**Kick-off: left below-elbow bionic arm with a multi-grip hand**

Orthopaedic workshops want a complete myoelectric arm that they can shape to a wearer and send home in a few visits. We will make 400 left arms a year; the right arm follows in equal number. It is a premium product: function and mass come before price.

**What the wearer needs**
- Power, hook, tripod and key grips. The other hand may help to change grip.
- 25 kg hung from the fingers with the arm straight down; 4 kg on one bent fingertip; 5 kg held in the power grip; 0.5 kg lifted on one finger's pad; a tripod pinch of 34 N.
- Open to closed in 1.5 s at most.
- A grip holds when the power fails, and the wearer can still free a pinched object.
- Open fingers survive a knock on their backs.
- The wrist is set by the other hand and stays put against 1 N m. The hand comes off without tools.
- 500 full grasps between charges.
- Whole arm at most 1.1 kg. Hand at most 180 mm from wrist to fingertip and 85 mm across the palm.

**What it must fit**
- A limb that ends about 150 mm behind the wrist joint, with elbow condyles 67 mm wide. The arm must hang on the limb without a harness.
- The workshops' 50 mm wrist size, and their dry electrodes, 27 × 18 × 9.5 mm.

**Surroundings**
Daily wear indoors and out, with dust and kitchen splashes but no immersion. ISO 22523 and IEC 60601-1 apply.

**Our shop**
We are precision machinists and small-part moulders. We have no laminating room, and 400 a year will not pay for a mould on every part.

## Design

**What the loads do to a finger**

Three cases size the hand. In the hook grip, 250 N over four fingers is 62.5 N each. With the handle at the middle joint, 42 mm from the knuckle, that is 2.6 N m. With the knuckle bent by 30° or more, 40 N acting 10 mm from the fingertip asks up to 4.5 N m of the knuckle's drive, because the curling outer segment adds its own travel. Both must be held without current. Lifting and closing are light but must be quick. So I need a drive that is fast at low load and locks at high load.

**Where the motors go**

One motor for all the fingers needs a differential to let them follow an object, and a clutch for the key grip. A motor inside each finger fails on length: a 12 × 35 mm gearmotor leaves 7 mm of a 42 mm first segment for screw and pivots. I put one motor per finger in the palm and a fifth in the thumb.

Motor and screw in line do not fit either. The knuckle stands 72 mm ahead of the wrist. The slider reaches 29 mm behind the knuckle, the bearing takes 4 mm and the motor 35 mm, which makes 68 mm. The last 4 mm will not hold a coupling, the controller and its plugs. So the motors lie above a chassis deck and the screws below it. Two 26-tooth gears of module 0.5 join them at 13 mm centres. Four fingers at 17.5 mm pitch give a palm 75 mm wide.

**A screw that is also the brake**

The screw is 4 mm with 1 mm lead, in a phosphor bronze slider. Its lead angle of 5.4° locks by friction. A 2 mm lead would double the speed, but at about 11° greased bronze no longer holds.

- Force: 57 mN m at 0.65 A and 38 % efficiency gives 2π × 57 × 0.38 ≈ 135 N. At 1 A it is about 205 N.
- Torque: two links pull a 9 mm crank. Its arm is shortest, 5.9 mm, with the finger straight: 135 N × 5.9 mm = 0.8 N m.
- Speed: 12.8 mm of stroke at 650 rpm takes 1.2 s.
- Holding: 2.6 N m over a 6.8 mm arm at 90° is about 390 N. I allow 420 N. Half of that counts against the 694 bearing's static 350 N, but in so small a bearing pure thrust should stay below a quarter of that rating, 88 N, so the 694 cannot carry it alone.

The links have 13 mm slots, so an open finger knocked from behind folds through its full 90° while the slider stands still. The price is that the motor cannot push a finger open. A tension spring does it, with 6 N on a 3.3 mm arm, or 20 N mm.

**Fingers that curl from one motor**

A crossed four-bar with a 42 mm coupling link bends the middle joint about 1.15 times as far as the knuckle. A second motor per finger would have no room. The curl costs force: on the straight middle finger the pad moves about 148 mm per radian of knuckle, so 0.8 N m gives 5.4 N.

First and outer segments are injection-moulded in PA6-GF30. One first segment serves all four fingers, 1,600 a year. Three lengths of outer segment share one pad. Bores are reamed after moulding. Bronze eyes spread the knuckle load over the nylon cheeks. The mounts are milled 7075, and the links are laser-cut from hard 301 strip.

**A thumb with two places**

A motor to swing the thumb would be a sixth drive in a full palm. The other hand may help, so the thumb swings 68° by hand between opposed and key positions. A ball plunger on a hardened cam holds it on either stop.

Flexion has its own motor, inside the thumb: 180 N on an 8 mm arm is 1.4 N m, and 60° takes 1.3 s. In a tripod pinch the thumb's screw stays locked and the fingers squeeze against it. A soft NBR skin covers the thumb, and a rubber gaiter shuts the palm round its hinge.

**A wrist that turns, locks and lets go**

The collar is a union nut on the 50 mm brass ring, threaded M52 × 1. It holds the wrist plate's 48.4 mm flange through an acetal washer. The 250 N pull makes 1.1 MPa on average over the washer's 221 mm². The handle hangs 44 mm below the wrist's axis, so one edge sees several times that, which acetal still bears. The plate turns in a 6804 bearing. Six plungers of at least 12 N at 20.5 mm radius, in 45° notches, hold 6 × 12 × 20.5 ≈ 1.5 N m. A four-pole coaxial connector carries supply and muscle signals, so no wire limits the turn.

**Hanging the arm on the elbow**

One rigid socket cannot both pass the condyles and close behind them. I split the job. A stiff outer shell, PA6-GF30 with a 2.5 mm wall, carries the load. A TPU inner socket has wings that close in by up to 6 mm a side and spring outward as the elbow enters. Without a laminating room the shell is moulded, and its ribs run on toward the wrist so that the core draws out at the elbow. Two M5 screws and a 56 mm spigot between four ribs hold the socket.

**Power ahead of the limb**

The battery, power board, switch and charging socket sit between ring and limb. Each motor is chopped at 1 A, so five stalled motors stay at the 5 A that the pack allows. At rated current, closing and opening all five drives costs 5 × 0.65 A × 2.4 s = 2.2 mAh. The rocker switch cuts every drive. The board cuts the arm off while it charges.

Finger leads run back between the motors through two clips. The thumb's lead has a loop that the swing draws out. Motors, connectors, bearings, electrodes and fasteners are bought.

**What is moulded**

Moulds go to the shell, the socket, the finger and thumb plastics and the shaped rubber parts. Cradle, lid, clips and palm covers are sintered in PA12, which needs no tool. Most metal parts are turned, milled or laser-cut.

**Building and opening it**

Each finger is pinned up with its mount, slid into the chassis and screwed down. Screws, bearings, retainers and motors follow, then palm cover, thumb, wrist and back cover. In the forearm, the ring with its coupling goes in at the wrist, the cradle at the elbow and the battery through the hatch. The inner socket then closes the elbow end. For service, back cover and thumb come off before the palm cover; the wrist stays on. The thumb skin is a wearing part and must be peeled off to reach the shell screws.

**Check against the brief**

Three changes named below are not yet in the model: it still has the 694 alone on each finger screw, it has no way to unlock the fingers by hand without power, and its thumb is too slow for the key grip on a nearly flat pack.

- Mass, 1.1 kg: about 950 g by estimate; to be weighed.
- Hand, 180 × 85 mm: met, 160 × 75 mm.
- Power, hook, tripod and key grips: met, the key grip with the thumb swung aside by hand.
- Hook, 25 kg: missed with the 694 alone. If the handle loads all four fingers alike, each screw's bearing carries 390 N of pure thrust, well above the quarter of its static rating that catalogues advise as a limit for so small a bearing. Before release each screw needs a separate thrust bearing with a static rating above the 900 N of the next line; it may lengthen the hand, which has 20 mm to spare. Which bearing of that rating fits has to be worked out. One no wider than the 694's 11 mm could sit ahead of it, where 9 mm of the screw are free. The chassis is only 1 mm thick under that seat, so a wider one has to go behind the wall and moves the gears back. The grip is then to be tested, and the socket's hold on the limb too.
- 4 kg on a bent fingertip: missed for the same reason, and to be tested with the new bearing. From 30° of knuckle bend, and 10 mm from the tip, it puts up to 540 N on the screw's bearing. A straight finger is the weak spot: there the same load makes about 900 N, and even half of that exceeds the bearing's static 350 N.
- 5 kg power grip: relies on friction; to be tested.
- 0.5 kg on the pad: to be tested. At 0.65 A the straight middle finger gives 5.4 N against 4.9 N, before friction and the return spring take their share.
- 34 N tripod pinch: to be tested. Two fingers give about 37 N at 1 A, before pivot friction. The thumb's locked screw then holds 34 N × 66 mm / 8 mm ≈ 280 N, slightly more than its motor can push; the motor's maker has to state what thrust its bearing takes at rest.
- Closing, 1.5 s: met at 7.4 V, 1.2 s for the fingers and at most 1.4 s for the thumb, whose key grip needs 4° more. Speed falls with voltage, so below about 6.8 V the thumb misses it on the way to the key grip; before release it needs a faster gearhead or a shorter way to close, to be tested with a nearly flat pack.
- Holding without power: the screws lock; to be tested with worn, greased threads.
- Freeing a pinch: missed for a closed fist, which stays closed until power returns, even round someone's hand. In a pinch the thumb swings aside by hand; to be tested under load. Before the arm is released, the wearer must be able to unlock the fingers by hand without power; to be tested under full grip. How the other hand reaches the four screws under their covers, and turns them back or frees them against the load, has to be worked out.
- Knock from behind: met for open fingers, whose full fold takes 12.7 mm of the links' 13 mm slots.
- Wrist, 1 N m: met, 1.5 N m. Removal without tools: met, by the collar.
- 500 grasps: 1,080 of 2,000 mAh at rated current, before the electronics' share; to be tested.
- Limb, wrist size and electrodes: met for the stated sizes. The socket starts 153 mm behind the wrist's front face and is 70 mm wide inside at the elbow, the ring is 50 mm and the electrodes are 27 × 18 × 9.5 mm; the socket is warmed and shaped for each wearer.
- No harness, few visits: not shown; the wings' hold and the fitting have to be tried on wearers.
- Dust and splashes: the thumb's hinge is shut, but the knuckles have no seals; to be tested.
- ISO 22523 and IEC 60601-1: to be tested.
- Price: not costed. Volume: open; 13 different parts are moulded, and whether their moulds pay at 400 arms a year has to be costed. Shop limits: met for laminating, missed for moulding; the shell, about 250 mm long, and the socket are no small parts and must be moulded elsewhere.

design.py (build123d, millimetres) builds the pieces and their assembly, and ends with product, the parts list, where each made piece names the folder of its shop programs. Part 1 of 3:

FILE: design.py
"""Left below-elbow myoelectric prosthesis: forearm socket, indexed wrist and a hand with five motors."""
from collections import namedtuple
from functools import cache
from math import acos, asin, atan2, copysign, cos, degrees, dist, hypot, pi, radians, sin, sqrt, tan

from build123d import *


# The arm's frame: X toward the elbow from the collar's front face, Y toward the thumb, Z out of the back of the hand.
WRIST_HEIGHT, ARM_RISE = 140.6, 25
ARM = Pos(0, 0, WRIST_HEIGHT) * Rot(0, ARM_RISE, 0)
DRAFT_ANGLE, SHUT_OFF = 0.6, 3  # of the mouldings' cores and ribs, and where core and cavity meet
DRAFT = tan(radians(DRAFT_ANGLE))

# ---- Forearm. Rows of a skin: x, y0, y1, z0, z1, fullness above, fullness below (2 is an ellipse)
FOREARM = [
    (19, -24.5, 24.5, -24.5, 24.5, 2, 2), (32, -26.5, 26.5, -25.5, 27.5, 2, 2), (62, -29, 29, -28.5, 30.5, 2, 2),
    (84, -31.5, 31.5, -31.5, 32.5, 2, 2), (104, -34.5, 34.5, -35.5, 35.5, 2, 2), (124, -37, 37, -38.5, 37.5, 2, 2),
    (145, -38.5, 38.5, -41, 38.5, 2, 2), (185, -40, 40, -42.5, 39, 2.1, 2.1), (214, -40.5, 40.5, -44, 39.5, 2.3, 2.2),
    (242, -41, 41, -46, 46, 2.6, 2.3), (278, -42, 42, -51, 62, 2.6, 2.3)]
RIM = [(232.5, -52), (238, -38), (243.5, -25), (250, -12), (258.5, 2), (267.5, 17), (266, 31), (250, 37.5), (228, 38.5), (216, 39.5), (208, 46)]  # wing ends
SHELL_WALL, SOCKET_WALL, SOCKET_GAP = 2.5, 2.8, 0.5
SHELL_FACE, SHELL_LIP = 19.5, 1.2  # the shell rolls in toward the ring
SOCKET_END = [(170, -27, 27, -33, 30, 2, 2), (198, -30, 30, -38, 34, 2.1, 2.1)]  # the limb's end
SOCKET_DOME = 20
SOCKET_NESTS = [(226, 0), (242, 0), (251, 2.5), (260, 6), (268, 5.5), (279, 3)]  # x, and how far each wing closes in behind the elbow's condyles
SPIGOT, SPIGOT_X, SPIGOT_PLAY = (56, -1.5), (153, 159), 0.2  # the socket's end sits between four ribs of the shell: diameter and z, from and to
RIB_T, RIB_Y, RIB_ROOT = 1.5, 17, 1
SOCKET_SCREW = (230, -13)  # x, z
SOCKET_SCREW_L, SOCKET_LAND, NUT_FLANGE, NUT_HOLE = 6, 3.05, 1, 7.3  # screw and nut end short of the skin
ELECTRODE, ELECTRODE_AT, GASKET_RIM, GASKET_T = (27, 18, 9.5), (184, -2), 2.5, 4
ELECTRODE_SINK, ELECTRODE_BACKING = 3, (18, 10)  # two ribs of the shell keep each electrode on the skin: length, spacing
LID_X, LID, LID_WALL, LID_SCREWS = 81, (90, 43), 1.4, 81  # battery lid on the far side
LID_SEAT = 4  # depth of the lid's screw posts under the skin
PANEL_X, PANEL_Y, SWITCH_Z, CHARGE_Z = 138, 33, 4, -14
BATTERY, BATTERY_X = (52, 20, 34), 73  # two 103450 cells
POWER_BOARD, POWER_AT = (32, 44, 1.6), (119, -7, -2)
POWER_HOLES = [(-12.5, 18.5), (12.5, 18.5), (-12.5, -18.5), (12.5, -18.5)]
POWER_PLUGS = {"J1": (-10.5, -8.3), "J2": (0.2, 7.5), "J3": (2.6, -12), "J4": (3, 17.5), "J5": (-10.5, 4.5), "J6": (-10.5, 11.5)}  # battery and electrodes under the lid
CRADLE_FLOOR, CRADLE_WALL, CRADLE_FORKS, CLIPS, CLIP_AT = 1.8, 1.5, (124, 134), (58, 92), (1, -20.7)
CRADLE_UNDER, STRAP_W, STRAP_T = -BATTERY[1] / 2 - CRADLE_FLOOR, 10, 1
CRADLE_FRONT, CRADLE_EAR, CRADLE_SCREWS = BATTERY_X - BATTERY[0] / 2 - 0.5 - CRADLE_WALL, 2.2, [(-16.5, -7.5), (-16.5, 7.5)]

# ---- Wrist
COLLAR_D, COLLAR_L, COLLAR_CHAMFER, COLLAR_LIP, KNURL_TEETH, KNURL_DEPTH = 57, 12, 3, 2.5, 140, 0.15
RING_THREAD, RING_PITCH, RING_D = 52, 1, 50  # 50 mm lamination ring, M52 x 1
RING_ALLOWANCE, COLLAR_ALLOWANCE = 0.13, 0.09  # on the pitch diameter: the middle of 6g once the insert has swollen the ring by 0.04, and of 6H
RING_FACE, RING_BAND, RING_END, RING_TAIL, TAIL_D = 6.1, 16.2, 19, 33, 44
NECK_D, FLANGE_D, PLATE_FACE, PLATE_BACK, WASHER_T = 45, 48.4, -0.5, 6, 0.5
PLATE_RIM, PLATE_RIM_D, PLATE_RECESS = -2.5, 44, 41.5  # centres the covers
INSERT_D, INSERT_FACE, INSERT_WEB = 47, 6.2, 14.2
WRIST_BEARING, WRIST_BEARING_X = (20, 23.8, 32, 7), 6.6  # bearing 6804
NOTCHES, NOTCH_R, PLUNGERS = 12, 20.5, range(45, 360, 60)
Plunger = namedtuple("Plunger", "d length ball stroke")
WRIST_PLUNGER, SWING_PLUNGER = Plunger(4, 9, 2.5, 0.8), Plunger(8, 16, 5, 1.5)  # ball plungers M4 x 9 and M8 x 16
COAX_D, COAX_PIN = 10, 6  # four-pole coaxial wrist connector
BOARD_D, BOARD_T, BOARD_X, BOARD_HOLES = 40, 1, -3.5, [(-8, -13.5), (8, -13.5)]  # controller
MOTOR_PLUGS = [(-8.8, 10.3), (-8.8, 4), (8.8, 4), (8.8, 10.3), (8.8, -4)]  # little finger to thumb
WRIST_NETS = ["VBAT", "GND", "EMG1", "EMG2"]
MOTOR_WIRES = [("M{}A", "red", 0.9), ("M{}B", "black", 0.9), ("+3V3", "orange", 0.01), ("ENC{}A", "yellow", 0.001), ("ENC{}B", "green", 0.001), ("GND", "blue", 0.01)]

# ---- Palm
PALM = [
    (-69, -37.5, 37.5, -13, 14.5, 4, 8), (-62, -37.5, 37.5, -13.5, 15.5, 3.7, 7), (-53, -37.5, 37.5, -16, 16, 3.4, 5.5),
    (-42, -37.5, 37.5, -17, 16.5, 3.2, 5), (-28, -37.5, 37.5, -17, 17, 3.3, 4.8), (-20, -36.5, 37.5, -17, 17.5, 3.4, 4.6),
    (-13, -33.5, 36.5, -18.5, 18.5, 2.9, 3.5), (-7, -29, 34, -21.5, 21.5, 2.3, 2.6), (-0.3, -25, 25, -25, 25, 2, 2)]
PALM_NOSE, COVER_WALL, SEAM_GAP = 13.5, 1.5, 0.3
SEAM = [(-63.5, -18), (-62, -10.5), (-58, -5.5), (-52, -3), (-47.5, -3.5), (-44, -6.5), (-40.5, -7.5), (-32, -5), (-22, -4), (-10, -4), (2, -4)]
BACK_SCREW, PALM_SCREW = (-41, 37.3, -2), (-50.5, 37.3, -7.7)  # x, half span of the heads, z
PALM_PAD, PALM_PAD_AT, GRIP_CENTRE = (22, 40, 1), (-37, 0, -16.2), (-55, 0, -36)

# ---- Fingers. Their frame lies on the knuckle's axis, and the straight finger points along -X
Finger = namedtuple("Finger", "name y length angle")
FINGER_PITCH, KNUCKLE_X, KNUCKLE_Z, KNUCKLE_RANGE = 17.5, -72, -2, 90
SHORT, MEDIUM, LONG = 35.5, 42, 46  # middle joint to fingertip
FINGERTIP = {SHORT: Pos(-SHORT, 0, 1.3), MEDIUM: Pos(-MEDIUM, 0, 0), LONG: Pos(-LONG, 0, 0)}
FINGERS = [Finger("little", -1.5 * FINGER_PITCH, SHORT, 88), Finger("ring", -0.5 * FINGER_PITCH, MEDIUM, 76),
           Finger("middle", 0.5 * FINGER_PITCH, LONG, 55), Finger("index", 1.5 * FINGER_PITCH, MEDIUM, 58)]
FIRST_L = 42
FIRST = [(-FIRST_L, -7.6, 7.6, -5.7, 5.7, 3.5, 3.5), (-30, -7.8, 7.8, -8, 8, 3.3, 3.3), (-14, -8, 8, -9.5, 9.5, 3.3, 3.3), (0, -8, 8, -10, 10, 3.5, 3.5)]
OUTER = [(0, -2.6, 2.6, -1.5, -0.5, 2.2, 2.2), (0.3, -3.8, 3.8, -2.5, 0.3, 2.4, 2.3), (1.2, -5.2, 5.2, -3.9, 1.1, 2.7, 2.6), (3, -6.3, 6.3, -5.5, 1.9, 3, 2.9),  # from the fingertip
         (7, -7.2, 7.2, -7.7, 3.3, 3.3, 3.2), (13, -7.5, 7.5, -9.2, 4.8, 3.5, 3.4), (21, -7.5, 7.5, -9.6, 6, 3.5, 3.4),
         (32, -7.5, 7.5, -9.6, 6.2, 3.5, 3.4), (50, -7.5, 7.5, -9.6, 6.2, 3.5, 3.4)]
SHOULDER_SLANT, SHOULDER_GAP, SHOULDER_BEVEL = 30, 6.2, 3  # behind the middle joint
BONE, BONE_AT, POCKETS = (7, 3.4), (6, -2), [(1.6, 8, 2.8, 7.2), (-5.4, 8.4, 2.8, 11.2)]  # under the pad: section; from the fingertip, z. Cored pockets: z, width, height, end from the joint
PAD_SEAM, PAD_POINT = ((20.5, -9), (11, 5)), (5, 0, -5)  # from the fingertip: palm side, nail side; where it pinches
FORK_W, TONGUE_W, MOUNT_W, LINK_SLOT, GLUE_LINE = 10.8, 8.8, 10.2, (-2.2, 3.8), 0.05
PLAY = 0.3  # between plastic faces and what moves past them
PIVOT_D, PIVOT_L, PIVOT_HEAD = 3, 14.4, 4.5
EYE_D, EYE_Y, PIVOT_SEAT = 6.5, (5.2, 7.9), 2.95  # bronze eyes spread the knuckle's load over the nylon cheeks; its pin is tight in the mount
BUSH_D, BUSH_L, BUSH_FLANGE, BUSH_FLANGE_T = 4.5, 2, 7.5, 0.75
LINK_PIN, LEVER_PIN, EYE_PLAY, CUT_EYE, DOWEL_GRIP = 2, 3, 0.05, 2.2, 0.02  # reamed and laser-cut eyes; the seats of m6 dowels are reamed under size
ANCHOR, LEVER, COUPLER_L, COUPLER_T = (-4.5, 3), (-4, -3), 42, 1.5  # crossed four-bar: from the knuckle, from the middle joint
ANCHOR_PIN = LINK_PIN + 0.005  # m6; a hardened dowel, as it spans the mount's slot
CRANK, DRIVE_LINK_L, DRIVE_LINK_T, DRIVE_LINK_Y, OVERLOAD = (-6.4, -6.4), 20, 1, 3.8, 13  # 9 mm crank
TAIL_GROOVE, TAIL_IN_DECK, TAIL_IN_MOUNT = 2, (-43.5, 2.6), (14, 1.7)  # room for the drive links' tails as a finger folds: width; x of the end, depth
COUPLER_Y, SPRING_Y, LEVER_SWEEP, SLOT_ROOT = -1.3, 1.65, (9, -91), (-7, -3.9)
SPRING_D, SPRING_WIRE, SPRING_COILS, SPRING_LOOP = 4, 0.6, 36, 2.4  # 0.93 N/mm, 6 to 12.7 N with its initial tension: 20 N mm on the straight finger, twice its weight
SPRING_POST, POST_ROOT, POST_HEAD, POST_NECK = (-34, 1), 3.6, 2.8, 1.5  # in the first segment
HOOD_R, FLOOR_X, FLOOR_Z, LUG_END = 8, (-31, -9.3), -5.8, -12  # inside the first segment
FOOT, FOOT_W, FOOT_TOP, FOOT_SCREW, BOSS_R = (10.5, 19.5), 16.1, 1.4, (15, 6.25), 3.5  # knuckle mount
STOP_LUG = (2.2, 5)  # the slider stalls on it with the finger straight, which homes the encoder
HOOD_GAP = 1.5  # over the mount: the straight finger hangs on its drive links and that lug, also under load

# ---- Finger drives: motor over the deck, lead screw under it
MODULE, TEETH, GEAR_T, GEAR_X, GEAR_FLAT, BACKLASH = 0.5, 26, 2.5, -22, 1.04, 0.05
SCREW_Z = -7
MOTOR_Z = SCREW_Z + MODULE * TEETH
MOTOR_D, MOTOR_L, MOTOR_PILOT, MOTOR_SCREWS, SHAFT_D, SHAFT_FLAT = 12, 35, 4, 9, 3, 1.02
LEAD_D, LEAD, SCREW_TIP, SCREW_THREAD_END = 4, 1, -61.3, -40  # 4 x 1: its lead angle of 5.4 degrees locks
SLIDER, SLIDER_W, CHANNEL_W = 6, 6.4, 9
THRUST_BEARING = (4, 6.2, 11, 4)  # bearing 694
CHASSIS_W, WALL_FRONT, WALL_BACK, SEAT_FRONT, WALL_TOP, WALL_FOOT = 68.6, -26.5, -24, -29, 9, -13.5
DECK_TOP, DECK_UNDER, RIB_UNDER = -0.3, SCREW_Z + SLIDER / 2 + 0.05, SCREW_Z - SLIDER / 2 - 0.05
PILLAR, SIDE_PILLARS, ROUND_PILLARS = 5.6, [(-FINGER_PITCH, -0.5), (FINGER_PITCH, -0.5)], [(0, 12), (0, -12)]
RAIL_W, RAIL_TOP, RIB_RELIEF, SHEET_T = 4.3, 1, 2, 1
RETAINER_Z, RETAINER_T = -11, 1.5  # hard strip: it bears a motor that stalls on the stop
E_CLIP, E_CLIP_PLAY = (3.2, 7, 0.6), 0.05  # DIN 6799: groove, outside, thickness; it keeps the screw in its bearing when the slider stalls on the stop
E_CLIP_X, E_CLIP_ROOM = WALL_BACK - THRUST_BEARING[3] - E_CLIP_PLAY, (8, 6)
GUIDE_SCREWS = [(-46, -FINGER_PITCH), (-46, 0), (-46, FINGER_PITCH)]
CLIP_W, CLIP_L, CLIP_FOOT, CLIP_SCREW_X, CLIP_LANES = 4.8, 3, 2, WALL_FRONT - 6, (10.6, 13)  # for the motors' leads

# ---- Thumb. Its frame lies on the flexion axis; the thumb points along -X, its pad faces +Z
POST_Y, POST_Z, THUMB_X, THUMB_DROP = 24, -16, -15, 18  # swing axis
OPPOSED, SWING_RANGE, THUMB_ANGLE, THUMB_RANGE = -6, 68, 34, 60
THUMB_SQUEEZE = 4  # it closes this far past straight, onto the side of the index finger
THUMB = [
    (-74, -0.8, 0.8, -10, -8.8, 2, 2), (-73.6, -2.8, 2.8, -11.5, -7.4, 2, 2), (-72.2, -5, 5, -13.2, -5.6, 2.1, 2.2),
    (-69, -7.2, 7.2, -14.5, -3.6, 2.2, 2.4), (-63, -9.5, 9.5, -15.3, -1, 2.5, 2.7), (-56, -10.8, 10.8, -15.6, 1, 3, 3.1),
    (-47, -11, 11, -15.7, 2, 3.1, 3.2), (-37, -11, 11, -15.7, 2.3, 3.1, 3.2), (-27, -11.2, 11.2, -15.7, 3, 3.1, 3.2),
    (-16, -11.8, 11.8, -15.7, 5.5, 3.2, 3.2), (-6, -12.2, 12.2, -15.7, 9.8, 3.3, 3.2), (0, -12.2, 12.2, -15.2, 11, 3.4, 3.2)]
THUMB_ROOT = 13
THUMB_RIBS, THUMB_RIB_PITCH, THUMB_RIB, THUMB_RIBS_AT = 5, 2, (9, 1.9, 0.45), (-28.5, -6.4)  # the ribbed patch on each flank: length, diameter, height of a rib
THUMB_SKIN, THUMB_WALL = 0.9, 1.1  # the rubber skin, and the two shells under it
THUMB_FLANK_Y, THUMB_SHOULDER_X = 8.7, -44  # the shells' flat inner sides
GAITER_R, GAITER_WALL, GAITER_Y, GAITER_FOLD = 6.7, 0.9, 8, (11.6, -18.8)  # about the swing's axis; its inner end; y and z of its fold
GAITER_WAIST, GAITER_APRON, APRON_AT = (10, 15.9, 2), (19, 17, 3), (1, -1.35)  # length, width, radius round the carrier's neck and the lead
END_JOINT, END_LEVER, THUMB_ANCHOR, THUMB_LINK_Y = (-54, -3.5), (0, -5.5), (2, 5.5), 7.15
THUMB_SCREW_Z, THUMB_FLANGE, THUMB_MOTOR_L, SHELL_SCREW = -8, (-13.8, -11.8), 36, (-9.5, 2.7)
SPINE_X, SPINE_Z = (-26, -22), (-1.7, 0.3)  # the tip of the core's spine, which takes the pinch from the shells
YOKE_OFFSET, YOKE_PIN = 1.5, 3  # slots in the carrier for the slider's trunnions
THUMB_SLIDER_L, THUMB_SLIDER_D, WINDOW_END, WINDOW_PLAY = 5, 6.8, 6.5, 0.06  # the slider runs in a window of the core, which takes the yoke's side thrust
FRAME_END, FRAME_UNDER, FRAME_ROUND = 8.3, -13.4, ((0, -2.1), 11.5)  # the core round that window
CARRIER_W, CARRIER_GAP, EAR_GAP, FORK_TOP, HUB_X, HUB_W, HUB_R = 11, 7.2, 7, 4.2, 2, 5.4, 4.5
POST_D, SWING_BUSH, EAR_R = 4, (5.5, 2.25, 8), 4.4  # the post is tight in the hub and turns in the ears; bush: seat, its length, flange
CAM_R, CAM_T, CAM_FOOT, CAM_RAMP, CAM_GAP = 10, 2, (-5, -3.5), 48, 0.1  # the plunger bears on a ramp and holds the thumb on either stop with 0.6 N m
MAGNET_D, MAGNET_L = 4, 8  # in the carrier's neck, for the controller's Hall sensor
BRACKET_L, BRACKET_Y, BRACKET_TOP, BRACKET_SCREWS, BRACKET_GROOVE = 12, (17.5, 30.4), 5.3, (-3.5, 3.5), PILLAR + 0.06
BRACKET_X, BRIDGE_Z, PLUNGER_Y, PLUNGER_Z = THUMB_X + HUB_X, POST_Z + HUB_R + 0.1, POST_Y + 1.2, POST_Z + CAM_R + CAM_GAP
GAITER_L, GAITER_TOP, GAITER_SQUEEZE = BRACKET_L + 2 * (GAITER_WALL + PLAY), BRIDGE_Z + 3, 0.3

X, Y, Z = Vector(1, 0, 0), Vector(0, 1, 0), Vector(0, 0, 1)
CUT, KEEP = Mode.SUBTRACT, Mode.INTERSECT
PITCH = {1.6: 0.35, 2: 0.4, 2.5: 0.45, 3: 0.5, 4: 0.7, 5: 0.8, 8: 1.25}
SIDES = (-1, 1)


# ================================================================ plane geometry of the linkages
def turn(p, angle, origin=(0, 0)):
    """The point p, turned by angle and measured from origin."""
    c, s = cos(radians(angle)), sin(radians(angle))
    return origin[0] + p[0] * c - p[1] * s, origin[1] + p[0] * s + p[1] * c


def heading(a, b):
    return degrees(atan2(b[1] - a[1], b[0] - a[0]))


def at(p, angle=0, y=0):
    """A place in the side view: p is (x, z), and the angle turns X toward Z."""
    return Pos(p[0], y, p[1]) * Rot(0, -angle, 0)


def along(point, way):
    """A place whose Z points along way."""
    return Plane(Vector(point), x_dir=Y if abs(Vector(way).X) > 0.9 else X, z_dir=way).location


Linkage = namedtuple("Linkage", "knuckle first outer coupler link slider spring spring_length")


def linkage(finger):
    """Where the members of a finger stand in the arm."""
    knuckle = Pos(KNUCKLE_X, finger.y, KNUCKLE_Z)
    middle, crank = turn((-FIRST_L, 0), finger.angle), turn(CRANK, finger.angle)
    span, arm = dist(middle, ANCHOR), hypot(*LEVER)
    lever_angle = heading(middle, ANCHOR) - degrees(acos((arm ** 2 + span ** 2 - COUPLER_L ** 2) / (2 * arm * span)))
    lever = turn((arm, 0), lever_angle, middle)
    track = SCREW_Z - KNUCKLE_Z
    slider, post = (crank[0] + sqrt(DRIVE_LINK_L ** 2 - (track - crank[1]) ** 2), track), turn(SPRING_POST, finger.angle)
    coils = dist(ANCHOR, post) + LINK_PIN - 2 * SPRING_LOOP  # the loops bear on the far sides of pin and post
    return Linkage(knuckle, knuckle * at((0, 0), finger.angle), knuckle * at(middle, lever_angle - heading((0, 0), LEVER)),
                   knuckle * at(ANCHOR, heading(lever, ANCHOR), COUPLER_Y), knuckle * at(crank, heading(crank, slider)), knuckle * at(slider),
                   knuckle * at(ANCHOR, heading(ANCHOR, post), SPRING_Y) * along((LINK_PIN / 2, 0, 0), X), coils)


END_PIN = turn(END_LEVER, 0, END_JOINT)
THUMB_LINK_L = round(dist(turn(THUMB_ANCHOR, -THUMB_ANGLE), END_PIN), 2)
YOKE_ANGLE = radians(THUMB_ANGLE - THUMB_RANGE / 2)
THUMB_SLIDER_X = THUMB_SCREW_Z * tan(YOKE_ANGLE) - YOKE_OFFSET / cos(YOKE_ANGLE)


# ================================================================ sculpted skins
def section(x, y0, y1, z0, z1, above, below):
    halves = []
    for way, power in ((1, above), (-1, below)):
        points = []
        for k in range(13):
            c, s = cos(k * pi / 12), sin(k * pi / 12)
            r = way * (abs(c) ** power + abs(s) ** power) ** (-1 / power)
            points.append(Vector(x, (y0 + y1 + (y1 - y0) * r * c) / 2, (z0 + z1 + (z1 - z0) * r * s) / 2))
        rise = Z * (way * (z1 - z0) * pi / 24)
        halves.append(Edge.make_spline(points, [rise, -rise], parameters=list(range(13)), scale=False))
    return Wire(halves)


def round_end(row, depth, edge):
    """Rows that close a skin over depth beyond row: round in the side view, with that edge radius in plan (None: a dome)."""
    x, y0, y1, z0, z1, *full = row
    edge = (y1 - y0) / 2 if edge is None else edge
    rises = [cos(radians(a)) for a in (12, 24, 36, 48, 60, 72, 83)]
    return [(x + depth * sqrt(1 - f * f), y0 + edge * (1 - f), y1 - edge * (1 - f), z0 + (z1 - z0) * (1 - f) / 2, z1 - (z1 - z0) * (1 - f) / 2, *full) for f in rises]


def evenly(rows, count):
    """Rows at even steps, on curves through the given ones that never overshoot them."""
    steps = [hypot(b[0] - a[0], max(abs(v - u) for u, v in zip(a[1:5], b[1:5]))) for a, b in zip(rows, rows[1:])]
    rates = [[(v - u) / h for u, v in zip(a, b)] for a, b, h in zip(rows, rows[1:], steps)]
    slopes = [rates[0], *([2 * p * q / (p + q) if p * q > 0 else 0 for p, q in zip(a, b)] for a, b in zip(rates, rates[1:])), rates[-1]]
    out = []
    for i in range(count):
        s, k = i * sum(steps) / (count - 1), 0
        while k < len(steps) - 1 and s > steps[k]:
            s, k = s - steps[k], k + 1
        t, h = s / steps[k], steps[k]
        out.append([(1 + 2 * t) * (1 - t) ** 2 * a + t * (1 - t) ** 2 * h * p + t * t * (3 - 2 * t) * b + t * t * (t - 1) * h * q
                    for a, b, p, q in zip(rows[k], rows[k + 1], slopes[k], slopes[k + 1])])
    return out


def inset(rows, wall):
    """The rows of the room inside a wall."""
    out = []
    for k, row in enumerate(rows):
        a, b = rows[max(k - 1, 0)], rows[min(k + 1, len(rows) - 1)]
        out.append((row[0], *(row[i] - (-1) ** i * wall * hypot(1, (b[i] - a[i]) / (b[0] - a[0])) for i in range(1, 5)), *row[5:]))
    return out


def skin(rows, wall=0, start=None, end=None, count=28):
    """A smooth solid along X; start and end are (depth, edge radius) of round ends. With a wall: the room inside it."""
    rows = inset(rows, wall)
    front = round_end(rows[0], wall - start[0], start[1])[::-1] if start else []
    rear = round_end(rows[-1], end[0] - wall, end[1]) if end else []
    return Solid.make_loft([section(*row) for row in evenly(front + rows + rear, count)])


@cache
def forearm_skin(wall=0):
    return skin(FOREARM, wall, count=24)


@cache
def socket_skin(wall=0):
    room = evenly(inset(FOREARM, SHELL_WALL + SOCKET_GAP), 300)
    rows = list(SOCKET_END)
    for station, wing in SOCKET_NESTS:
        x, y0, y1, *rest = min(room, key=lambda row: abs(row[0] - station))
        rows.append((x, y0 + wing, y1 - wing, *rest))
    return skin(rows, wall, start=(SOCKET_DOME, None))


@cache
def palm_skin(wall=0):
    return skin(PALM, wall, start=(PALM_NOSE, 2), count=32)


@cache
def first_skin():
    return skin(FIRST, start=(5.7, 1.2), end=(10, 1.5), count=36)


@cache
def outer_skin():
    return skin(OUTER, count=40)


@cache
def thumb_form(wall=0):
    """The thumb's outside or, with a wall, what lies that far under it behind the pad."""
    return skin(THUMB[3:] if wall else THUMB, wall, end=(THUMB_ROOT, 4), count=40 if wall else 60)


def on_skin(solid, x, z, way):
    """The tangent plane where a skin's near (-1) or far (1) side passes x, z."""
    point, normal = max(solid.faces().sort_by(SortBy.AREA)[-1].find_intersection_points(Axis((x, 0, z), Y))
                        + solid.faces().sort_by(SortBy.AREA)[-2].find_intersection_points(Axis((x, 0, z), Y)), key=lambda hit: hit[0].Y * way)
    normal = normal if normal.Y * way > 0 else -normal
    return Plane(point, x_dir=X - normal * normal.X, z_dir=normal)


@cache
def socket_screw_planes():
    return [on_skin(forearm_skin(), *SOCKET_SCREW, s).offset(0.2) for s in SIDES]


@cache
def electrode_planes():
    return [on_skin(socket_skin(), *ELECTRODE_AT, s).offset(-1.5) for s in SIDES]


@cache
def lid_screw_points():
    return [on_skin(forearm_skin(), LID_X + s * LID_SCREWS / 2, 0, 1).origin - Y * 0.3 for s in SIDES]


# ================================================================ features that many pieces share
def side(y=0):
    """The side view at y: its x and y are X and Z, and it extrudes toward -Y."""
    return Plane.XZ.offset(-y)


def across(x=0):
    """The cross section at x: its x and y are Y and Z, and it extrudes toward +X."""
    return Plane.YZ.offset(x)


def block(x0, x1, y0, y1, z0, z1, mode=Mode.ADD):
    with Locations(((x0 + x1) / 2, (y0 + y1) / 2, (z0 + z1) / 2)):
        Box(abs(x1 - x0), abs(y1 - y0), abs(z1 - z0), mode=mode)


def rod(point, way, d, length, mode=Mode.ADD):
    with Locations(Plane(Vector(point), z_dir=way)):
        Cylinder(d / 2, length, align=(Align.CENTER, Align.CENTER, Align.MIN), mode=mode)


def blade(x0, x1, y0, y1, z0, z1, mode=Mode.ADD):
    """A block that has this section at x1 and grows by the draft toward x0."""
    ends = [across(x) * Pos((y0 + y1) / 2, (z0 + z1) / 2) * Wire.make_rect(abs(y1 - y0) + 2 * DRAFT * abs(x1 - x), abs(z1 - z0) + 2 * DRAFT * abs(x1 - x)) for x in (x0, x1)]
    add(Solid.make_loft(ends, ruled=True), mode=mode)


def peg(point, way, d, length, mode=Mode.ADD):
    """A rod that grows by the draft."""
    with Locations(Plane(Vector(point), z_dir=way)):
        Cone(d / 2, d / 2 + DRAFT * length, length, align=(Align.CENTER, Align.CENTER, Align.MIN), mode=mode)


def flat_core(profile, width, place):
    """Extrudes a side view to that width at place, and wider by the draft along the place's X."""
    extrude(profile, width, both=True)
    with BuildSketch(Plane(place)) as plan:
        area(*[(x, s * (width / 2 + DRAFT * x)) for x, s in ((-60, -1), (60, -1), (60, 1), (-60, 1))])
    extrude(plan.sketch, 60, both=True, mode=KEEP)


def countersink(point, way, d):
    with Locations(Plane(Vector(point), z_dir=way)):
        Cone(d / 2, 0, d / 2, align=(Align.CENTER, Align.CENTER, Align.MIN), mode=CUT)


def turned(profile, axis=Axis.Z):
    """Revolves a profile of (place along the axis, diameter)."""
    with BuildSketch(Plane.XY if axis == Axis.X else Plane.ZX) as half:
        Polygon(*[(a, d / 2) for a, d in profile], align=None)
    revolve(half.sketch, axis)


def web(*discs):
    """A sketch of discs (centre, radius), each joined to the next by their tangents."""
    with BuildSketch() as shape:
        for (a, ra), (b, rb) in zip(discs, discs[1:]):
            way, lean = heading(a, b), 90 - degrees(asin((ra - rb) / dist(a, b)))
            with BuildLine():
                first = CenterArc(a, ra, way + lean, 360 - 2 * lean)
                second = CenterArc(b, rb, way - lean, 2 * lean)
                Line(first @ 1, second @ 0)
                Line(second @ 1, first @ 0)
            make_face()
    return shape.sketch


def area(*points, mode=Mode.ADD):
    """A polygon through points in either sense."""
    sense = sum(a[0] * b[1] - a[1] * b[0] for a, b in zip(points, points[1:] + points[:1]))
    Polygon(*(points if sense > 0 else points[::-1]), align=None, mode=mode)


# A machined hole. kind: drill, ream, tap or sink; blind tapped holes are drilled three pitches deeper; pitch: if it is not the coarse one.
Bore = namedtuple("Bore", "at way d depth kind through pitch", defaults=("drill", True, None))


def drill(bores):
    for b in bores:
        if b.kind == "sink":
            countersink(b.at, b.way, b.d)
            continue
        rod(b.at, b.way, b.d, b.depth, CUT)
        if b.kind == "tap" and not b.through:
            rod(b.at, b.way, b.d - PITCH[b.d], b.depth + 3 * PITCH[b.d], CUT)


def seat(point, way, d, depth, through=True):
    """A reamed hole with its lead-in."""
    return [Bore(point, way, d, depth, "ream", through), Bore(point, way, d + 0.6, 0, "sink")]


def notch(point, way, gap):
    """The cone in which a plunger's ball rests, its body standing gap away."""
    return Bore(point, way, round(2 * (WRIST_PLUNGER.stroke - gap + WRIST_PLUNGER.ball / 2 * (sqrt(2) - 1)), 2), 0, "sink")


# ================================================================ forearm
def rim_cut():
    with BuildSketch(side()) as beyond:
        with BuildLine():
            Spline(*RIM)
            Polyline(RIM[-1], (RIM[-1][0], 80), (300, 80), (300, RIM[0][1]), RIM[0])
        make_face()
    extrude(beyond.sketch, 60, both=True, mode=CUT)


def round_rim(piece, radius):
    """Rounds both edges of the rim, which lies on the wearer's skin."""
    edges = [e for face in piece.faces().filter_by(GeomType.EXTRUSION) for e in face.edges()]
    fillet([e for e in edges if edges.count(e) == 1], radius)


def lid_prism(length, height, radius):
    """The outline has these sizes at y = 25, and opens toward the far side."""
    with BuildPart() as prism:
        for y in (5, 50):
            with BuildSketch(side(y)):
                with Locations((LID_X, 0)):
                    grown = 2 * DRAFT * (y - 25)
                    RectangleRounded(length + 2 * grown, height + 2 * grown, radius + grown)
        loft(ruled=True)
    return prism.part


WRIST_BORE_END = RING_TAIL + 1.5  # behind a lip that stops the ring and dams its adhesive


def forearm_ribs():
    """All that stands inside the shell's wall. It runs on toward the wrist, so that the core draws out at the elbow."""
    with BuildPart() as ribs:
        for s in SIDES:
            blade(RING_TAIL, SPIGOT_X[1], s * RIB_Y - RIB_T / 2, s * RIB_Y + RIB_T / 2, -50, 50)
        peg((RING_END, 0, SPIGOT[1]), X, SPIGOT[0] + SPIGOT_PLAY - 2 * DRAFT * (SPIGOT_X[0] - RING_END), SPIGOT_X[1], CUT)
        countersink((SPIGOT_X[1], 0, SPIGOT[1]), -X, SPIGOT[0] + 2)
        for s, plane in zip(SIDES, electrode_planes()):
            front, rear = (plane.from_local_coords((way * ELECTRODE_BACKING[0] / 2, 0, ELECTRODE[2] - ELECTRODE_SINK - PLAY)) for way in SIDES)
            with BuildPart():
                for z in (ELECTRODE_AT[1] + way * ELECTRODE_BACKING[1] / 2 for way in SIDES):
                    blade(PANEL_X if s > 0 else LID_X, rear.X, s * 20, s * 50, z - RIB_T / 2, z + RIB_T / 2)
                with BuildSketch():
                    area((0, front.Y - s * DRAFT * front.X), (front.X, front.Y), (rear.X, rear.Y), (rear.X, s * 45), (0, s * 45))
                extrude(amount=30, both=True, mode=KEEP)
        blade(LID_X, PANEL_X + 10.5, PANEL_Y - 1.83, 50, CHARGE_Z - 9, SWITCH_Z + 14)  # behind switch and charging socket
        for point, start in zip(lid_screw_points(), (RING_TAIL, CRADLE_FRONT + 5)):
            blade(start, point.X + 5.5, point.Y - LID_SEAT - 4, 50, -5.5, 5.5)
        (y, low), (_, high) = CRADLE_SCREWS
        blade(RING_TAIL, CRADLE_FRONT - 1, y - 1, y + 1, -30, 30)
        for z in (low, high):
            peg((CRADLE_FRONT, y, z), -X, 7.5, CRADLE_FRONT - RING_TAIL)
            blade(RING_TAIL, CRADLE_FRONT - 1, -30, y, z - 1, z + 1)
            rod((CRADLE_FRONT, y, z), -X, 4, 5, CUT)  # heat-set insert M3
            peg((WRIST_BORE_END + 1.5, y, z), X, 3.4, 6, CUT)
    return ribs.part


def wrist_bore():
    seat_d = TAIL_D - 0.2
    with BuildPart() as bore:
        turned([(0, 0), (0, TAIL_D + 1), (SHELL_FACE, TAIL_D + 1), (SHELL_FACE + 0.5, seat_d + 2 * DRAFT * (RING_TAIL - SHELL_FACE)), (RING_TAIL, seat_d),
                (RING_TAIL, seat_d - 1.5), (WRIST_BORE_END, seat_d - 1.6), (WRIST_BORE_END, 0)], Axis.X)
    return bore.part


def shell_bores():
    return [Bore(plane.origin, -plane.z_dir, NUT_HOLE, SOCKET_LAND + 0.5) for plane in socket_screw_planes()]


def forearm_moulding():
    with BuildPart() as room:
        add(forearm_skin(SHELL_WALL))
        block(0, WRIST_BORE_END, -50, 50, -50, 50, CUT)
        add(forearm_ribs(), mode=CUT)
        roots = [e for wall in room.faces().sort_by(SortBy.AREA)[-2:] for e in wall.edges() if e.length > 60]
        fillet([e for e in roots if round(e.bounding_box().max.X) == SPIGOT_X[1]], RIB_ROOT)
        for plane in socket_screw_planes():  # flats for the socket's lands
            with Locations(plane.location * Pos(8, 0, -SOCKET_LAND)):
                Box(88, 40, 5, align=(Align.MAX, Align.CENTER, Align.MIN), mode=CUT)
    with BuildPart() as rebate:
        add(lid_prism(*LID, 8))
        add(forearm_skin(LID_WALL + 0.15), mode=CUT)
    with BuildPart() as shell:
        add(forearm_skin())
        split(bisect_by=across(SHELL_FACE))
        fillet(shell.faces().sort_by(Axis.X)[0].edges(), SHELL_LIP)
        rim_cut()
        add(room.part, mode=CUT)
        add(wrist_bore(), mode=CUT)
        add(rebate.part, mode=CUT)
        add(lid_prism(LID_SCREWS - 9, LID[1] - 5, 3), mode=CUT)
        for point in lid_screw_points():
            peg(point - Y * LID_SEAT, Y, 8.4, 10, CUT)
            block(point.X, LID_X, point.Y - LID_SEAT, 50, -3, 3, CUT)
            rod(point, -Y, 4, 12, CUT)  # heat-set insert M3
        with BuildSketch(side(PANEL_Y)):  # sunk flat for switch and charging socket
            with Locations((PANEL_X, SWITCH_Z)):
                RectangleRounded(17, 23, 2)
        extrude(amount=-10, taper=-1, mode=CUT)
        with BuildSketch(side(PANEL_Y)):
            with Locations((PANEL_X, CHARGE_Z + 3)):
                SlotCenterToCenter(6, 12, rotation=90)
        extrude(amount=-10, taper=-1, mode=CUT)
        block(PANEL_X - 6.5, PANEL_X + 6.5, 20, 50, SWITCH_Z - 9.6, SWITCH_Z + 9.6, CUT)  # rocker cut-out 19.2 x 13
        rod((PANEL_X, 20, CHARGE_Z), Y, 8.2, 30, CUT)
        for plane in socket_screw_planes():
            rod(plane.origin, -plane.z_dir, 10, 2)
        round_rim(shell, 0.5)
    return shell.part


def make_forearm_shell():
    with BuildPart() as shell:
        add(forearm_moulding())
        drill(shell_bores())
    return shell.part


def make_battery_lid():
    with BuildPart() as lid:
        add(forearm_skin())
        add(lid_prism(LID[0] - 0.6, LID[1] - 0.6, 7.7), mode=KEEP)
        add(forearm_skin(LID_WALL), mode=CUT)
        for point in lid_screw_points():
            rod(point - Y * 0.7, -Y, 7.6, LID_SEAT - 0.7)
            rod(point + Y, -Y, 3.4, 8, CUT)
            countersink(point + Y, -Y, 8)
    return lid.part


def make_inner_socket():
    # flexible; moulded for a limb with 67 mm condyles, then warmed and shaped on the wearer's cast
    length, width = ELECTRODE[0] + 2 * GASKET_RIM, ELECTRODE[1] + 2 * GASKET_RIM
    with BuildPart() as socket:
        add(socket_skin())
        rim_cut()
        with BuildSketch(*electrode_planes()):  # rings for the electrodes' gaskets
            RectangleRounded(length + 3, width + 3, 6.5)
        extrude(amount=GASKET_T, both=True)
        with BuildSketch(Plane.XY.offset(SPIGOT[1])):  # the spigot is a skirt on the socket's dome
            (x0, x1), r = SPIGOT_X, SPIGOT[0] / 2
            area((x0 - 1, r - 2.4), (x0 - 1, r - 1), (x0, r), (x1, r), (x1 + 6, r - 3.5), (x1 + 3, r - 3.5))
        revolve(axis=Axis((0, 0, SPIGOT[1]), X))
        add(socket_skin(SOCKET_WALL), mode=CUT)
        with BuildSketch(*electrode_planes()):
            RectangleRounded(length - 0.3, width - 0.3, 5)
        extrude(amount=GASKET_T, mode=CUT)
        with BuildSketch(*electrode_planes()):
            RectangleRounded(ELECTRODE[0] + 1, ELECTRODE[1] + 1, 3.5)
        extrude(amount=-8, mode=CUT)
        for plane in socket_screw_planes():
            land = plane.offset(-SOCKET_LAND)
            rod(land.origin, -land.z_dir, 13, 1.5)
            rod(land.origin, land.z_dir, 16, 2, CUT)
            rod(land.origin, -land.z_dir, NUT_HOLE, 6, CUT)
            with BuildSketch(plane.offset(NUT_FLANGE - SOCKET_SCREW_L)):  # keeps the flat nut from turning
                RegularPolygon(6.15, 6, major_radius=False)
            extrude(amount=-4, mode=CUT)
        round_rim(socket, 1)
    return socket.part


def make_electrode_gasket():
    with BuildPart() as gasket:
        with BuildSketch():
            RectangleRounded(ELECTRODE[0] + 2 * GASKET_RIM, ELECTRODE[1] + 2 * GASKET_RIM, 5)
            RectangleRounded(ELECTRODE[0] - 0.8, ELECTRODE[1] - 0.8, 2.6, mode=CUT)  # squeezed by a fifth
        extrude(amount=GASKET_T)
    return gasket.part


POWER = along(POWER_AT, Y)


def strap_loop(thickness):
    """The way of the strap round battery and cradle floor."""
    height = BATTERY[1] + CRADLE_FLOOR
    with BuildSketch(across(BATTERY_X)) as loop:
        with Locations((-CRADLE_FLOOR / 2, 0)):
            RectangleRounded(height + 2 * thickness, BATTERY[2] + 2 * thickness, 1 + thickness)
            RectangleRounded(height, BATTERY[2], 1, mode=CUT)
    return loop.sketch


def make_battery_cradle():
    x0, x1, floor, half = CRADLE_FRONT + CRADLE_WALL, BATTERY_X + BATTERY[0] / 2 + 0.5, -BATTERY[1] / 2, BATTERY[2] / 2 + 0.5
    ear_y, ear_z = CRADLE_SCREWS[1][0] - 3.5, CRADLE_SCREWS[1][1] + 5.5
    with BuildPart() as cradle:
        block(CRADLE_FRONT, x1 + CRADLE_WALL, CRADLE_UNDER, 3, -half - CRADLE_WALL, half + CRADLE_WALL)
        block(x0, x1, floor, 3, -half, half, CUT)
        extrude(strap_loop(5), STRAP_W / 2 + 2, both=True, mode=CUT)  # notches for the strap and two fingers
        for x in CLIPS:  # for the wrist's lead
            rod((x - 2, *CLIP_AT), X, 5.5, 4)
            rod((x - 2, *CLIP_AT), X, 3.3, 4, CUT)
            block(x - 2, x + 2, CLIP_AT[0], 5, CLIP_AT[1] - 1.1, CLIP_AT[1] + 1.1, CUT)
        with BuildSketch(Plane(POWER).offset(floor - POWER_AT[1])):
            RectangleRounded(POWER_BOARD[0] + 6, POWER_BOARD[1], 3)
        extrude(amount=-CRADLE_FLOOR)
        block(CRADLE_FRONT, CRADLE_FRONT + CRADLE_EAR, ear_y, CRADLE_UNDER, -ear_z, ear_z)  # the ear for its screws, with gussets
        with BuildSketch(*[Plane.XY.offset(z) for z in (0.8 - ear_z, 0, ear_z - 0.8)]):
            area((CRADLE_FRONT + CRADLE_EAR, ear_y), (CRADLE_FRONT + 18, CRADLE_UNDER), (CRADLE_FRONT + CRADLE_EAR, CRADLE_UNDER))
        extrude(amount=0.8, both=True)
        for y, z in CRADLE_SCREWS:
            rod((CRADLE_FRONT, y, z), X, 3.6, CRADLE_EAR, CUT)
        for s in SIDES:  # forks ride on two ribs of the shell
            block(*CRADLE_FORKS, -RIB_Y - 3.2, floor, SPIGOT[1] + s * 18.5, SPIGOT[1] + s * 26)
            block(*CRADLE_FORKS, -RIB_Y - RIB_T, RIB_T - RIB_Y, SPIGOT[1] + s * 20.5, SPIGOT[1] + s * 26, CUT)
        for u, v in POWER_HOLES:
            rod((POWER * Pos(u, v)).position, -Y, 5.5, 6.5)
            rod((POWER * Pos(u, v)).position, -Y, 1.7, 6.5, CUT)
    return cradle.part


def make_power_board():
    with BuildPart() as board:
        with BuildSketch():
            RectangleRounded(*POWER_BOARD[:2], 2)
            with Locations(*POWER_HOLES):
                Circle(1.35, mode=CUT)
        extrude(amount=POWER_BOARD[2])
    return board.part


# ================================================================ wrist
COLLAR_BORE, COLLAR_MOUTH, BONDED_D = FLANGE_D + 0.4, NECK_D + 0.4, TAIL_D - 0.4  # the collar is screwed home on the ring's face and leaves the flange free
RING_OUTSIDE = [(RING_FACE, RING_THREAD - 1.4), (RING_FACE + 0.7, RING_THREAD), (RING_BAND - 1, RING_THREAD), (RING_BAND, RING_D), (RING_END, RING_D),
                (RING_END, BONDED_D), (RING_TAIL - 0.5, BONDED_D), (RING_TAIL, BONDED_D - 1)]
RING_INSIDE = [(RING_FACE, INSERT_D + 0.8), (RING_FACE + 0.4, INSERT_D), (RING_BAND, INSERT_D), (RING_BAND, 40), (RING_TAIL, 40)]
RING_GROOVES = [(x, x + 2, BONDED_D - 1) for x in (22, 27)]  # key the bond


def make_lamination_ring():
    grooves = [p for x0, x1, d in RING_GROOVES for p in ((x0, BONDED_D), (x0, d), (x1, d), (x1, BONDED_D))]
    with BuildPart() as ring:
        turned(RING_OUTSIDE[:6] + grooves + RING_OUTSIDE[6:] + RING_INSIDE[::-1], Axis.X)
    return ring.part


COLLAR_OUTSIDE = [(0, COLLAR_D - 2 * COLLAR_CHAMFER), (COLLAR_CHAMFER, COLLAR_D), (COLLAR_L - 0.4, COLLAR_D), (COLLAR_L, COLLAR_D - 0.8)]
COLLAR_RELIEF = (RING_FACE, RING_FACE + 1.5, RING_THREAD + 0.3)


def make_collar():
    x0, x1, d = COLLAR_RELIEF
    with BuildPart() as collar:
        turned(COLLAR_OUTSIDE + [(COLLAR_L, RING_THREAD), (x1, RING_THREAD), (x1, d), (x0, d), (x0, COLLAR_BORE), (COLLAR_LIP, COLLAR_BORE),
                                 (COLLAR_LIP, COLLAR_MOUTH), (0, COLLAR_MOUTH)], Axis.X)
        with BuildSketch(across()):
            with PolarLocations(COLLAR_D / 2, KNURL_TEETH):
                Polygon((-KNURL_DEPTH, 0), (0.005, -0.6), (0.005, 0.6), align=None)
        extrude(amount=COLLAR_L, mode=CUT)
    return collar.part


def make_thrust_washer():
    with BuildPart() as washer:
        with BuildSketch():
            Circle(FLANGE_D / 2)
            Circle(NECK_D / 2 + 0.2, mode=CUT)
        extrude(amount=WASHER_T)
    return washer.part


BEARING_BACK, BEARING_SEAT = WRIST_BEARING_X + WRIST_BEARING[3], WRIST_BEARING[2] - 0.025  # N6
INSERT_OUTSIDE = [(INSERT_FACE, INSERT_D - 0.4), (INSERT_FACE + 0.2, INSERT_D + 0.05), (RING_BAND - 0.8, INSERT_D + 0.05), (RING_BAND, INSERT_D - 1)]
INSERT_INSIDE = [(INSERT_FACE, WRIST_BEARING[2] + 0.8), (INSERT_FACE + 0.4, BEARING_SEAT), (BEARING_BACK, BEARING_SEAT), (BEARING_BACK, 28), (INSERT_WEB, 28)]
INSERT_BORES = [Bore((RING_BAND, *turn((NOTCH_R, 0), a)), -X, 4, RING_BAND - INSERT_FACE, "tap") for a in PLUNGERS]
COAX_HOLE = 12


def make_coupling_insert():
    with BuildPart() as insert:
        turned(INSERT_OUTSIDE + [(RING_BAND, COAX_HOLE), (INSERT_WEB, COAX_HOLE)] + INSERT_INSIDE[::-1], Axis.X)
        drill(INSERT_BORES)
    return insert.part


FLANGE_FACE, SPIGOT_D, SPIGOT_SHOULDER = COLLAR_LIP + WASHER_T, WRIST_BEARING[0] - 0.03, WRIST_BEARING_X - 0.1  # the hand slips out of the bearing

PLATE_FRONT = [(PLATE_RIM, PLATE_RIM_D - 0.6), (PLATE_RIM + 0.3, PLATE_RIM_D), (0, PLATE_RIM_D), (0.5, NECK_D), (FLANGE_FACE, NECK_D), (FLANGE_FACE, FLANGE_D)]
PLATE_REAR = [(PLATE_BACK - 0.3, FLANGE_D), (PLATE_BACK, FLANGE_D - 0.6), (PLATE_BACK, 23), (SPIGOT_SHOULDER, 23), (SPIGOT_SHOULDER, SPIGOT_D),
              (BEARING_BACK - 0.5, SPIGOT_D), (BEARING_BACK, SPIGOT_D - 1)]
PILLAR_HEAD_X = PLATE_BACK - 2.7
PLATE_BORES = [*(Bore((BEARING_BACK, y, z), -X, 5, BEARING_BACK - PILLAR_HEAD_X, "flat", False) for y, z in SIDE_PILLARS + ROUND_PILLARS),
               *(Bore((PILLAR_HEAD_X, y, z), -X, 2.7, PILLAR_HEAD_X - PLATE_FACE) for y, z in SIDE_PILLARS + ROUND_PILLARS),
               *(Bore((PLATE_BACK, y, z), -X, 2, PLATE_BACK - PLATE_FACE, "tap") for y, z in BOARD_HOLES),
               *(notch((PLATE_BACK, *turn((NOTCH_R, 0), PLUNGERS[0] + k * 360 / NOTCHES)), -X, INSERT_FACE - PLATE_BACK) for k in range(NOTCHES))]


def make_wrist_plate():
    with BuildPart() as plate:
        turned(PLATE_FRONT + PLATE_REAR + [(BEARING_BACK, COAX_D), (PLATE_FACE, COAX_D), (PLATE_FACE, PLATE_RECESS), (PLATE_RIM, PLATE_RECESS)], Axis.X)
        drill(PLATE_BORES)
    return plate.part


CONTROLLER = along((BOARD_X - BOARD_T, 0, 0), X)  # chips face the wrist, plugs face the drives


def make_controller():
    with BuildPart() as board:
        with BuildSketch():
            Circle(BOARD_D / 2)
            for y, z in SIDE_PILLARS:
                with Locations((y * 1.2, z)):
                    RectangleRounded(PILLAR + 8, PILLAR + 1, 2, mode=CUT)
            with Locations(*ROUND_PILLARS):
                Circle(PILLAR / 2 + 0.4, mode=CUT)
            with Locations(*BOARD_HOLES):
                Circle(1.1, mode=CUT)
        extrude(amount=BOARD_T)
    return board.part


# ================================================================ palm
CHASSIS_FRONT, DECK_FRONT = KNUCKLE_X + FOOT[0], KNUCKLE_X + FOOT[1]
OUTER_RIB = CHASSIS_W / 2 - FINGERS[-1].y - CHANNEL_W / 2
MOTOR_BOLTS, PILLAR_TOP = [f.y + s * MOTOR_SCREWS / 2 for f in FINGERS for s in SIDES], SIDE_PILLARS[1][1] + PILLAR / 2
TAIL_LANES = [s * (CHANNEL_W - TAIL_GROOVE) / 2 for s in SIDES]
CHASSIS_SEATS = [b for f in FINGERS for b in seat((WALL_BACK, f.y, SCREW_Z), -X, THRUST_BEARING[2], THRUST_BEARING[3], False)]
CHASSIS_BORES = [
    *(Bore((WALL_BACK, f.y, SCREW_Z), -X, *E_CLIP_ROOM, "flat", False) for f in FINGERS),  # clears the inner ring and the E-clip
    *(Bore((CLIP_SCREW_X, s * FINGER_PITCH, DECK_TOP), -Z, 2, 5, "tap", False) for s in SIDES),
    *(Bore((WALL_BACK, s * FINGER_PITCH, RETAINER_Z), -X, 2.5, WALL_BACK - SEAT_FRONT, "tap") for s in SIDES),
    *(Bore((PLATE_FACE, y, z), -X, 2.5, 5, "tap", False) for y, z in SIDE_PILLARS + ROUND_PILLARS),
    *(Bore((KNUCKLE_X + FOOT_SCREW[0], f.y + s * FOOT_SCREW[1], DECK_UNDER), -Z, 2, DECK_UNDER - RIB_UNDER, "tap") for f in FINGERS for s in SIDES),
    *(Bore((x, y, RIB_UNDER), Z, 2, 5, "tap", False) for x, y in GUIDE_SCREWS),
    *(Bore((BACK_SCREW[0], s * CHASSIS_W / 2, BACK_SCREW[2]), Y * -s, 3, 4, "tap", False) for s in SIDES),
    *(Bore((PALM_SCREW[0], s * CHASSIS_W / 2, PALM_SCREW[2]), Y * -s, 3, OUTER_RIB, "tap") for s in SIDES),
    *(Bore((WALL_BACK, y, MOTOR_Z), -X, 1.7, WALL_BACK - WALL_FRONT) for y in MOTOR_BOLTS),
    *(Bore((BRACKET_X + dx, FINGER_PITCH, PILLAR_TOP), -Z, 2.5, PILLAR, "tap") for dx in BRACKET_SCREWS)]


def chassis_blank():
    half = CHASSIS_W / 2
    with BuildPart() as chassis:
        block(CHASSIS_FRONT, SEAT_FRONT, -half, half, RIB_UNDER, DECK_TOP)
        for s in SIDES:  # rails for the back cover's screws; the front corners clear the palm cover
            block(DECK_FRONT, WALL_FRONT - 7, s * half, s * (half - RAIL_W), DECK_TOP, RAIL_TOP)
            block(CHASSIS_FRONT, DECK_FRONT - 2, s * half, s * (half - OUTER_RIB), RIB_UNDER, RIB_UNDER + RIB_RELIEF, CUT)
        block(CHASSIS_FRONT, DECK_FRONT, -half, half, DECK_UNDER, 2, CUT)  # step for the knuckle mounts
        with BuildSketch(Plane.XY.offset(DECK_UNDER)):  # slider channels
            with Locations(*[(SEAT_FRONT - 20, f.y) for f in FINGERS]):
                RectangleRounded(40, CHANNEL_W, 2.1)
        extrude(amount=-10, mode=CUT)
        with BuildSketch(across(WALL_BACK)) as wall:
            with Locations((0, (WALL_TOP + WALL_FOOT) / 2)):
                Rectangle(CHASSIS_W, WALL_TOP - WALL_FOOT)
            fillet(wall.vertices().group_by(Axis.Y)[-1], 5)
            fillet(wall.vertices().group_by(Axis.Y)[0], 5)
            add(web(((0, WALL_TOP - 3), PILLAR / 2 + 0.7), (ROUND_PILLARS[0], PILLAR / 2)))
            fillet(wall.vertices().sort_by_distance((0, WALL_TOP - 3, 0))[:2], 3.2)
            with Locations(ROUND_PILLARS[1]):
                Circle(PILLAR / 2)
            fillet(wall.vertices().sort_by_distance((0, WALL_FOOT, 0))[:2], 3.2)
        extrude(amount=WALL_FRONT - WALL_BACK)
        with BuildSketch(across(WALL_BACK)):  # the wall is thicker round the bearings
            add(wall.sketch_local)
            area((-half, DECK_TOP), (half, DECK_TOP), (half, 20), (-half, 20), mode=CUT)
        extrude(amount=SEAT_FRONT - WALL_BACK)
        with BuildSketch(across(WALL_BACK)):
            with Locations(*SIDE_PILLARS):
                RectangleRounded(PILLAR, PILLAR, 1.1)
            with Locations(*ROUND_PILLARS):
                Circle(PILLAR / 2)
        extrude(amount=PLATE_FACE - WALL_BACK)
    return chassis.part


def make_chassis():
    with BuildPart() as chassis:
        add(chassis_blank())
        with BuildSketch(across(WALL_BACK)):  # the motors' pilots drop into these seats
            with Locations(*[(f.y, MOTOR_Z + 3) for f in FINGERS]):
                SlotCenterToCenter(6, MOTOR_PILOT, rotation=90)
        extrude(amount=WALL_FRONT - WALL_BACK, mode=CUT)
        with BuildSketch(Plane.XY.offset(DECK_UNDER)):
            with Locations(*[((DECK_FRONT + TAIL_IN_DECK[0]) / 2, f.y + y) for f in FINGERS for y in TAIL_LANES]):
                SlotCenterToCenter(TAIL_IN_DECK[0] - DECK_FRONT, TAIL_GROOVE)
        extrude(amount=TAIL_IN_DECK[1], mode=CUT)
        drill(CHASSIS_SEATS + CHASSIS_BORES)
    return chassis.part


def make_lead_clip():
    with BuildPart() as clip:
        with BuildSketch(across(WALL_FRONT)):
            top = CLIP_LANES[1] + 1.6
            area((-CLIP_W / 2, DECK_TOP), (CLIP_W / 2, DECK_TOP), (CLIP_W / 2, top), (-CLIP_W / 2, top))
            with Locations(*[(0, z) for z in CLIP_LANES]):
                Circle(1.05, mode=CUT)
            with Locations((0, top)):
                Rectangle(1.4, 2 * (top - CLIP_LANES[0]), mode=CUT)
        extrude(amount=-CLIP_L)
        block(CLIP_SCREW_X - 2.8, WALL_FRONT, -CLIP_W / 2, CLIP_W / 2, DECK_TOP, DECK_TOP + CLIP_FOOT)
        rod((CLIP_SCREW_X, 0, DECK_TOP), Z, 2.4, CLIP_FOOT, CUT)
    return clip.part


def make_guide_plate():
    x = GUIDE_SCREWS[0][0]
    with BuildPart() as plate:
        with BuildSketch() as outline:
            with Locations((x, 0)):
                Rectangle(9, 3 * FINGER_PITCH + SLIDER)
            with Locations(*[((CHASSIS_FRONT + x) / 2, f.y) for f in FINGERS]):  # tongues between the drive links
                Rectangle(x - CHASSIS_FRONT, SLIDER)
            fillet(outline.vertices(), 1)
            with Locations(*GUIDE_SCREWS):
                Circle(1.1, mode=CUT)
        extrude(amount=SHEET_T)
    return plate.part


def make_bearing_retainer():
    eyes = [(s * FINGER_PITCH / 2, 0) for s in SIDES]
    with BuildPart() as retainer:
        with BuildSketch():
            SlotCenterToCenter(FINGER_PITCH, 13.6)
            with Locations((0, SIDE_PILLARS[1][1] - SCREW_Z)):
                RectangleRounded(PILLAR + 0.6, PILLAR + 0.6, 1.3, mode=CUT)
            with Locations(*eyes):
                Circle(4.4, mode=CUT)
            with Locations((0, RETAINER_Z - SCREW_Z)):
                Circle(1.35, mode=CUT)
        extrude(amount=RETAINER_T)
    return retainer.part


def cover(way):
    """The wall of the palm above (1) or below (-1) the seam, with the bosses of its two screws."""
    x, span, z = BACK_SCREW if way > 0 else PALM_SCREW
    with BuildPart() as room:
        add(palm_skin(COVER_WALL))
        block(PLATE_RIM, 5, -40, 40, -40, 40, CUT)
        for s in SIDES:
            rod((x, s * CHASSIS_W / 2, z), Y * s, 7.5, 5, CUT)
        if way < 0:  # backing of the pad's recess
            with Locations(Pos(PALM_PAD_AT)):
                Box(PALM_PAD[0] + 2, PALM_PAD[1] + 2, 2.2, mode=CUT)
    with BuildPart() as lower:
        with BuildSketch(side()):
            with BuildLine():
                seam = Spline(*[(u - way * SEAM_GAP / 6, v + way * SEAM_GAP / 2) for u, v in SEAM])
                Polyline(seam @ 1, (5, -40), (SEAM[0][0], -40), seam @ 0)
            make_face()
        extrude(amount=50, both=True)
        with Locations((BRACKET_X, POST_Y, 0)):  # a tongue of the back cover shuts the thumb's notch and presses on the gaiter's rim
            Box(GAITER_L - (1 + way) * SEAM_GAP, 30, 2 * (GAITER_SQUEEZE - GAITER_TOP), mode=CUT)
    with BuildPart() as half:
        add(palm_skin())
        add(lower.part, mode=CUT if way > 0 else KEEP)
        add(room.part, mode=CUT)
        rod((PLATE_RIM - 0.2, 0, 0), X, PLATE_RIM_D + 0.2, 5, CUT)
        block(-90, CHASSIS_FRONT + 0.3, -CHASSIS_W / 2 - 0.4, CHASSIS_W / 2 + 0.4, -30, KNUCKLE_Z + 10.5, CUT)  # the fingers' window
        for s in SIDES:
            rod((GEAR_X - 0.5, s * FINGERS[-1].y, MOTOR_Z if way > 0 else SCREW_Z), X, MODULE * (TEETH + 2) + 1, GEAR_T + 1, CUT)  # clears the outer gears
            rod((x, s * 30, z), Y * s, 3.4, 10, CUT)
            countersink((x, s * (span + 1), z), Y * -s, 8)
    return half.part


def make_back_cover():
    with BuildPart() as back:
        add(cover(1))
        block(PLATE_RIM - 0.2, 1, -PLATE_RIM_D / 2 - 0.15, PLATE_RIM_D / 2 + 0.15, -10, 0, CUT)  # passes over the wrist plate's rim
    return back.part
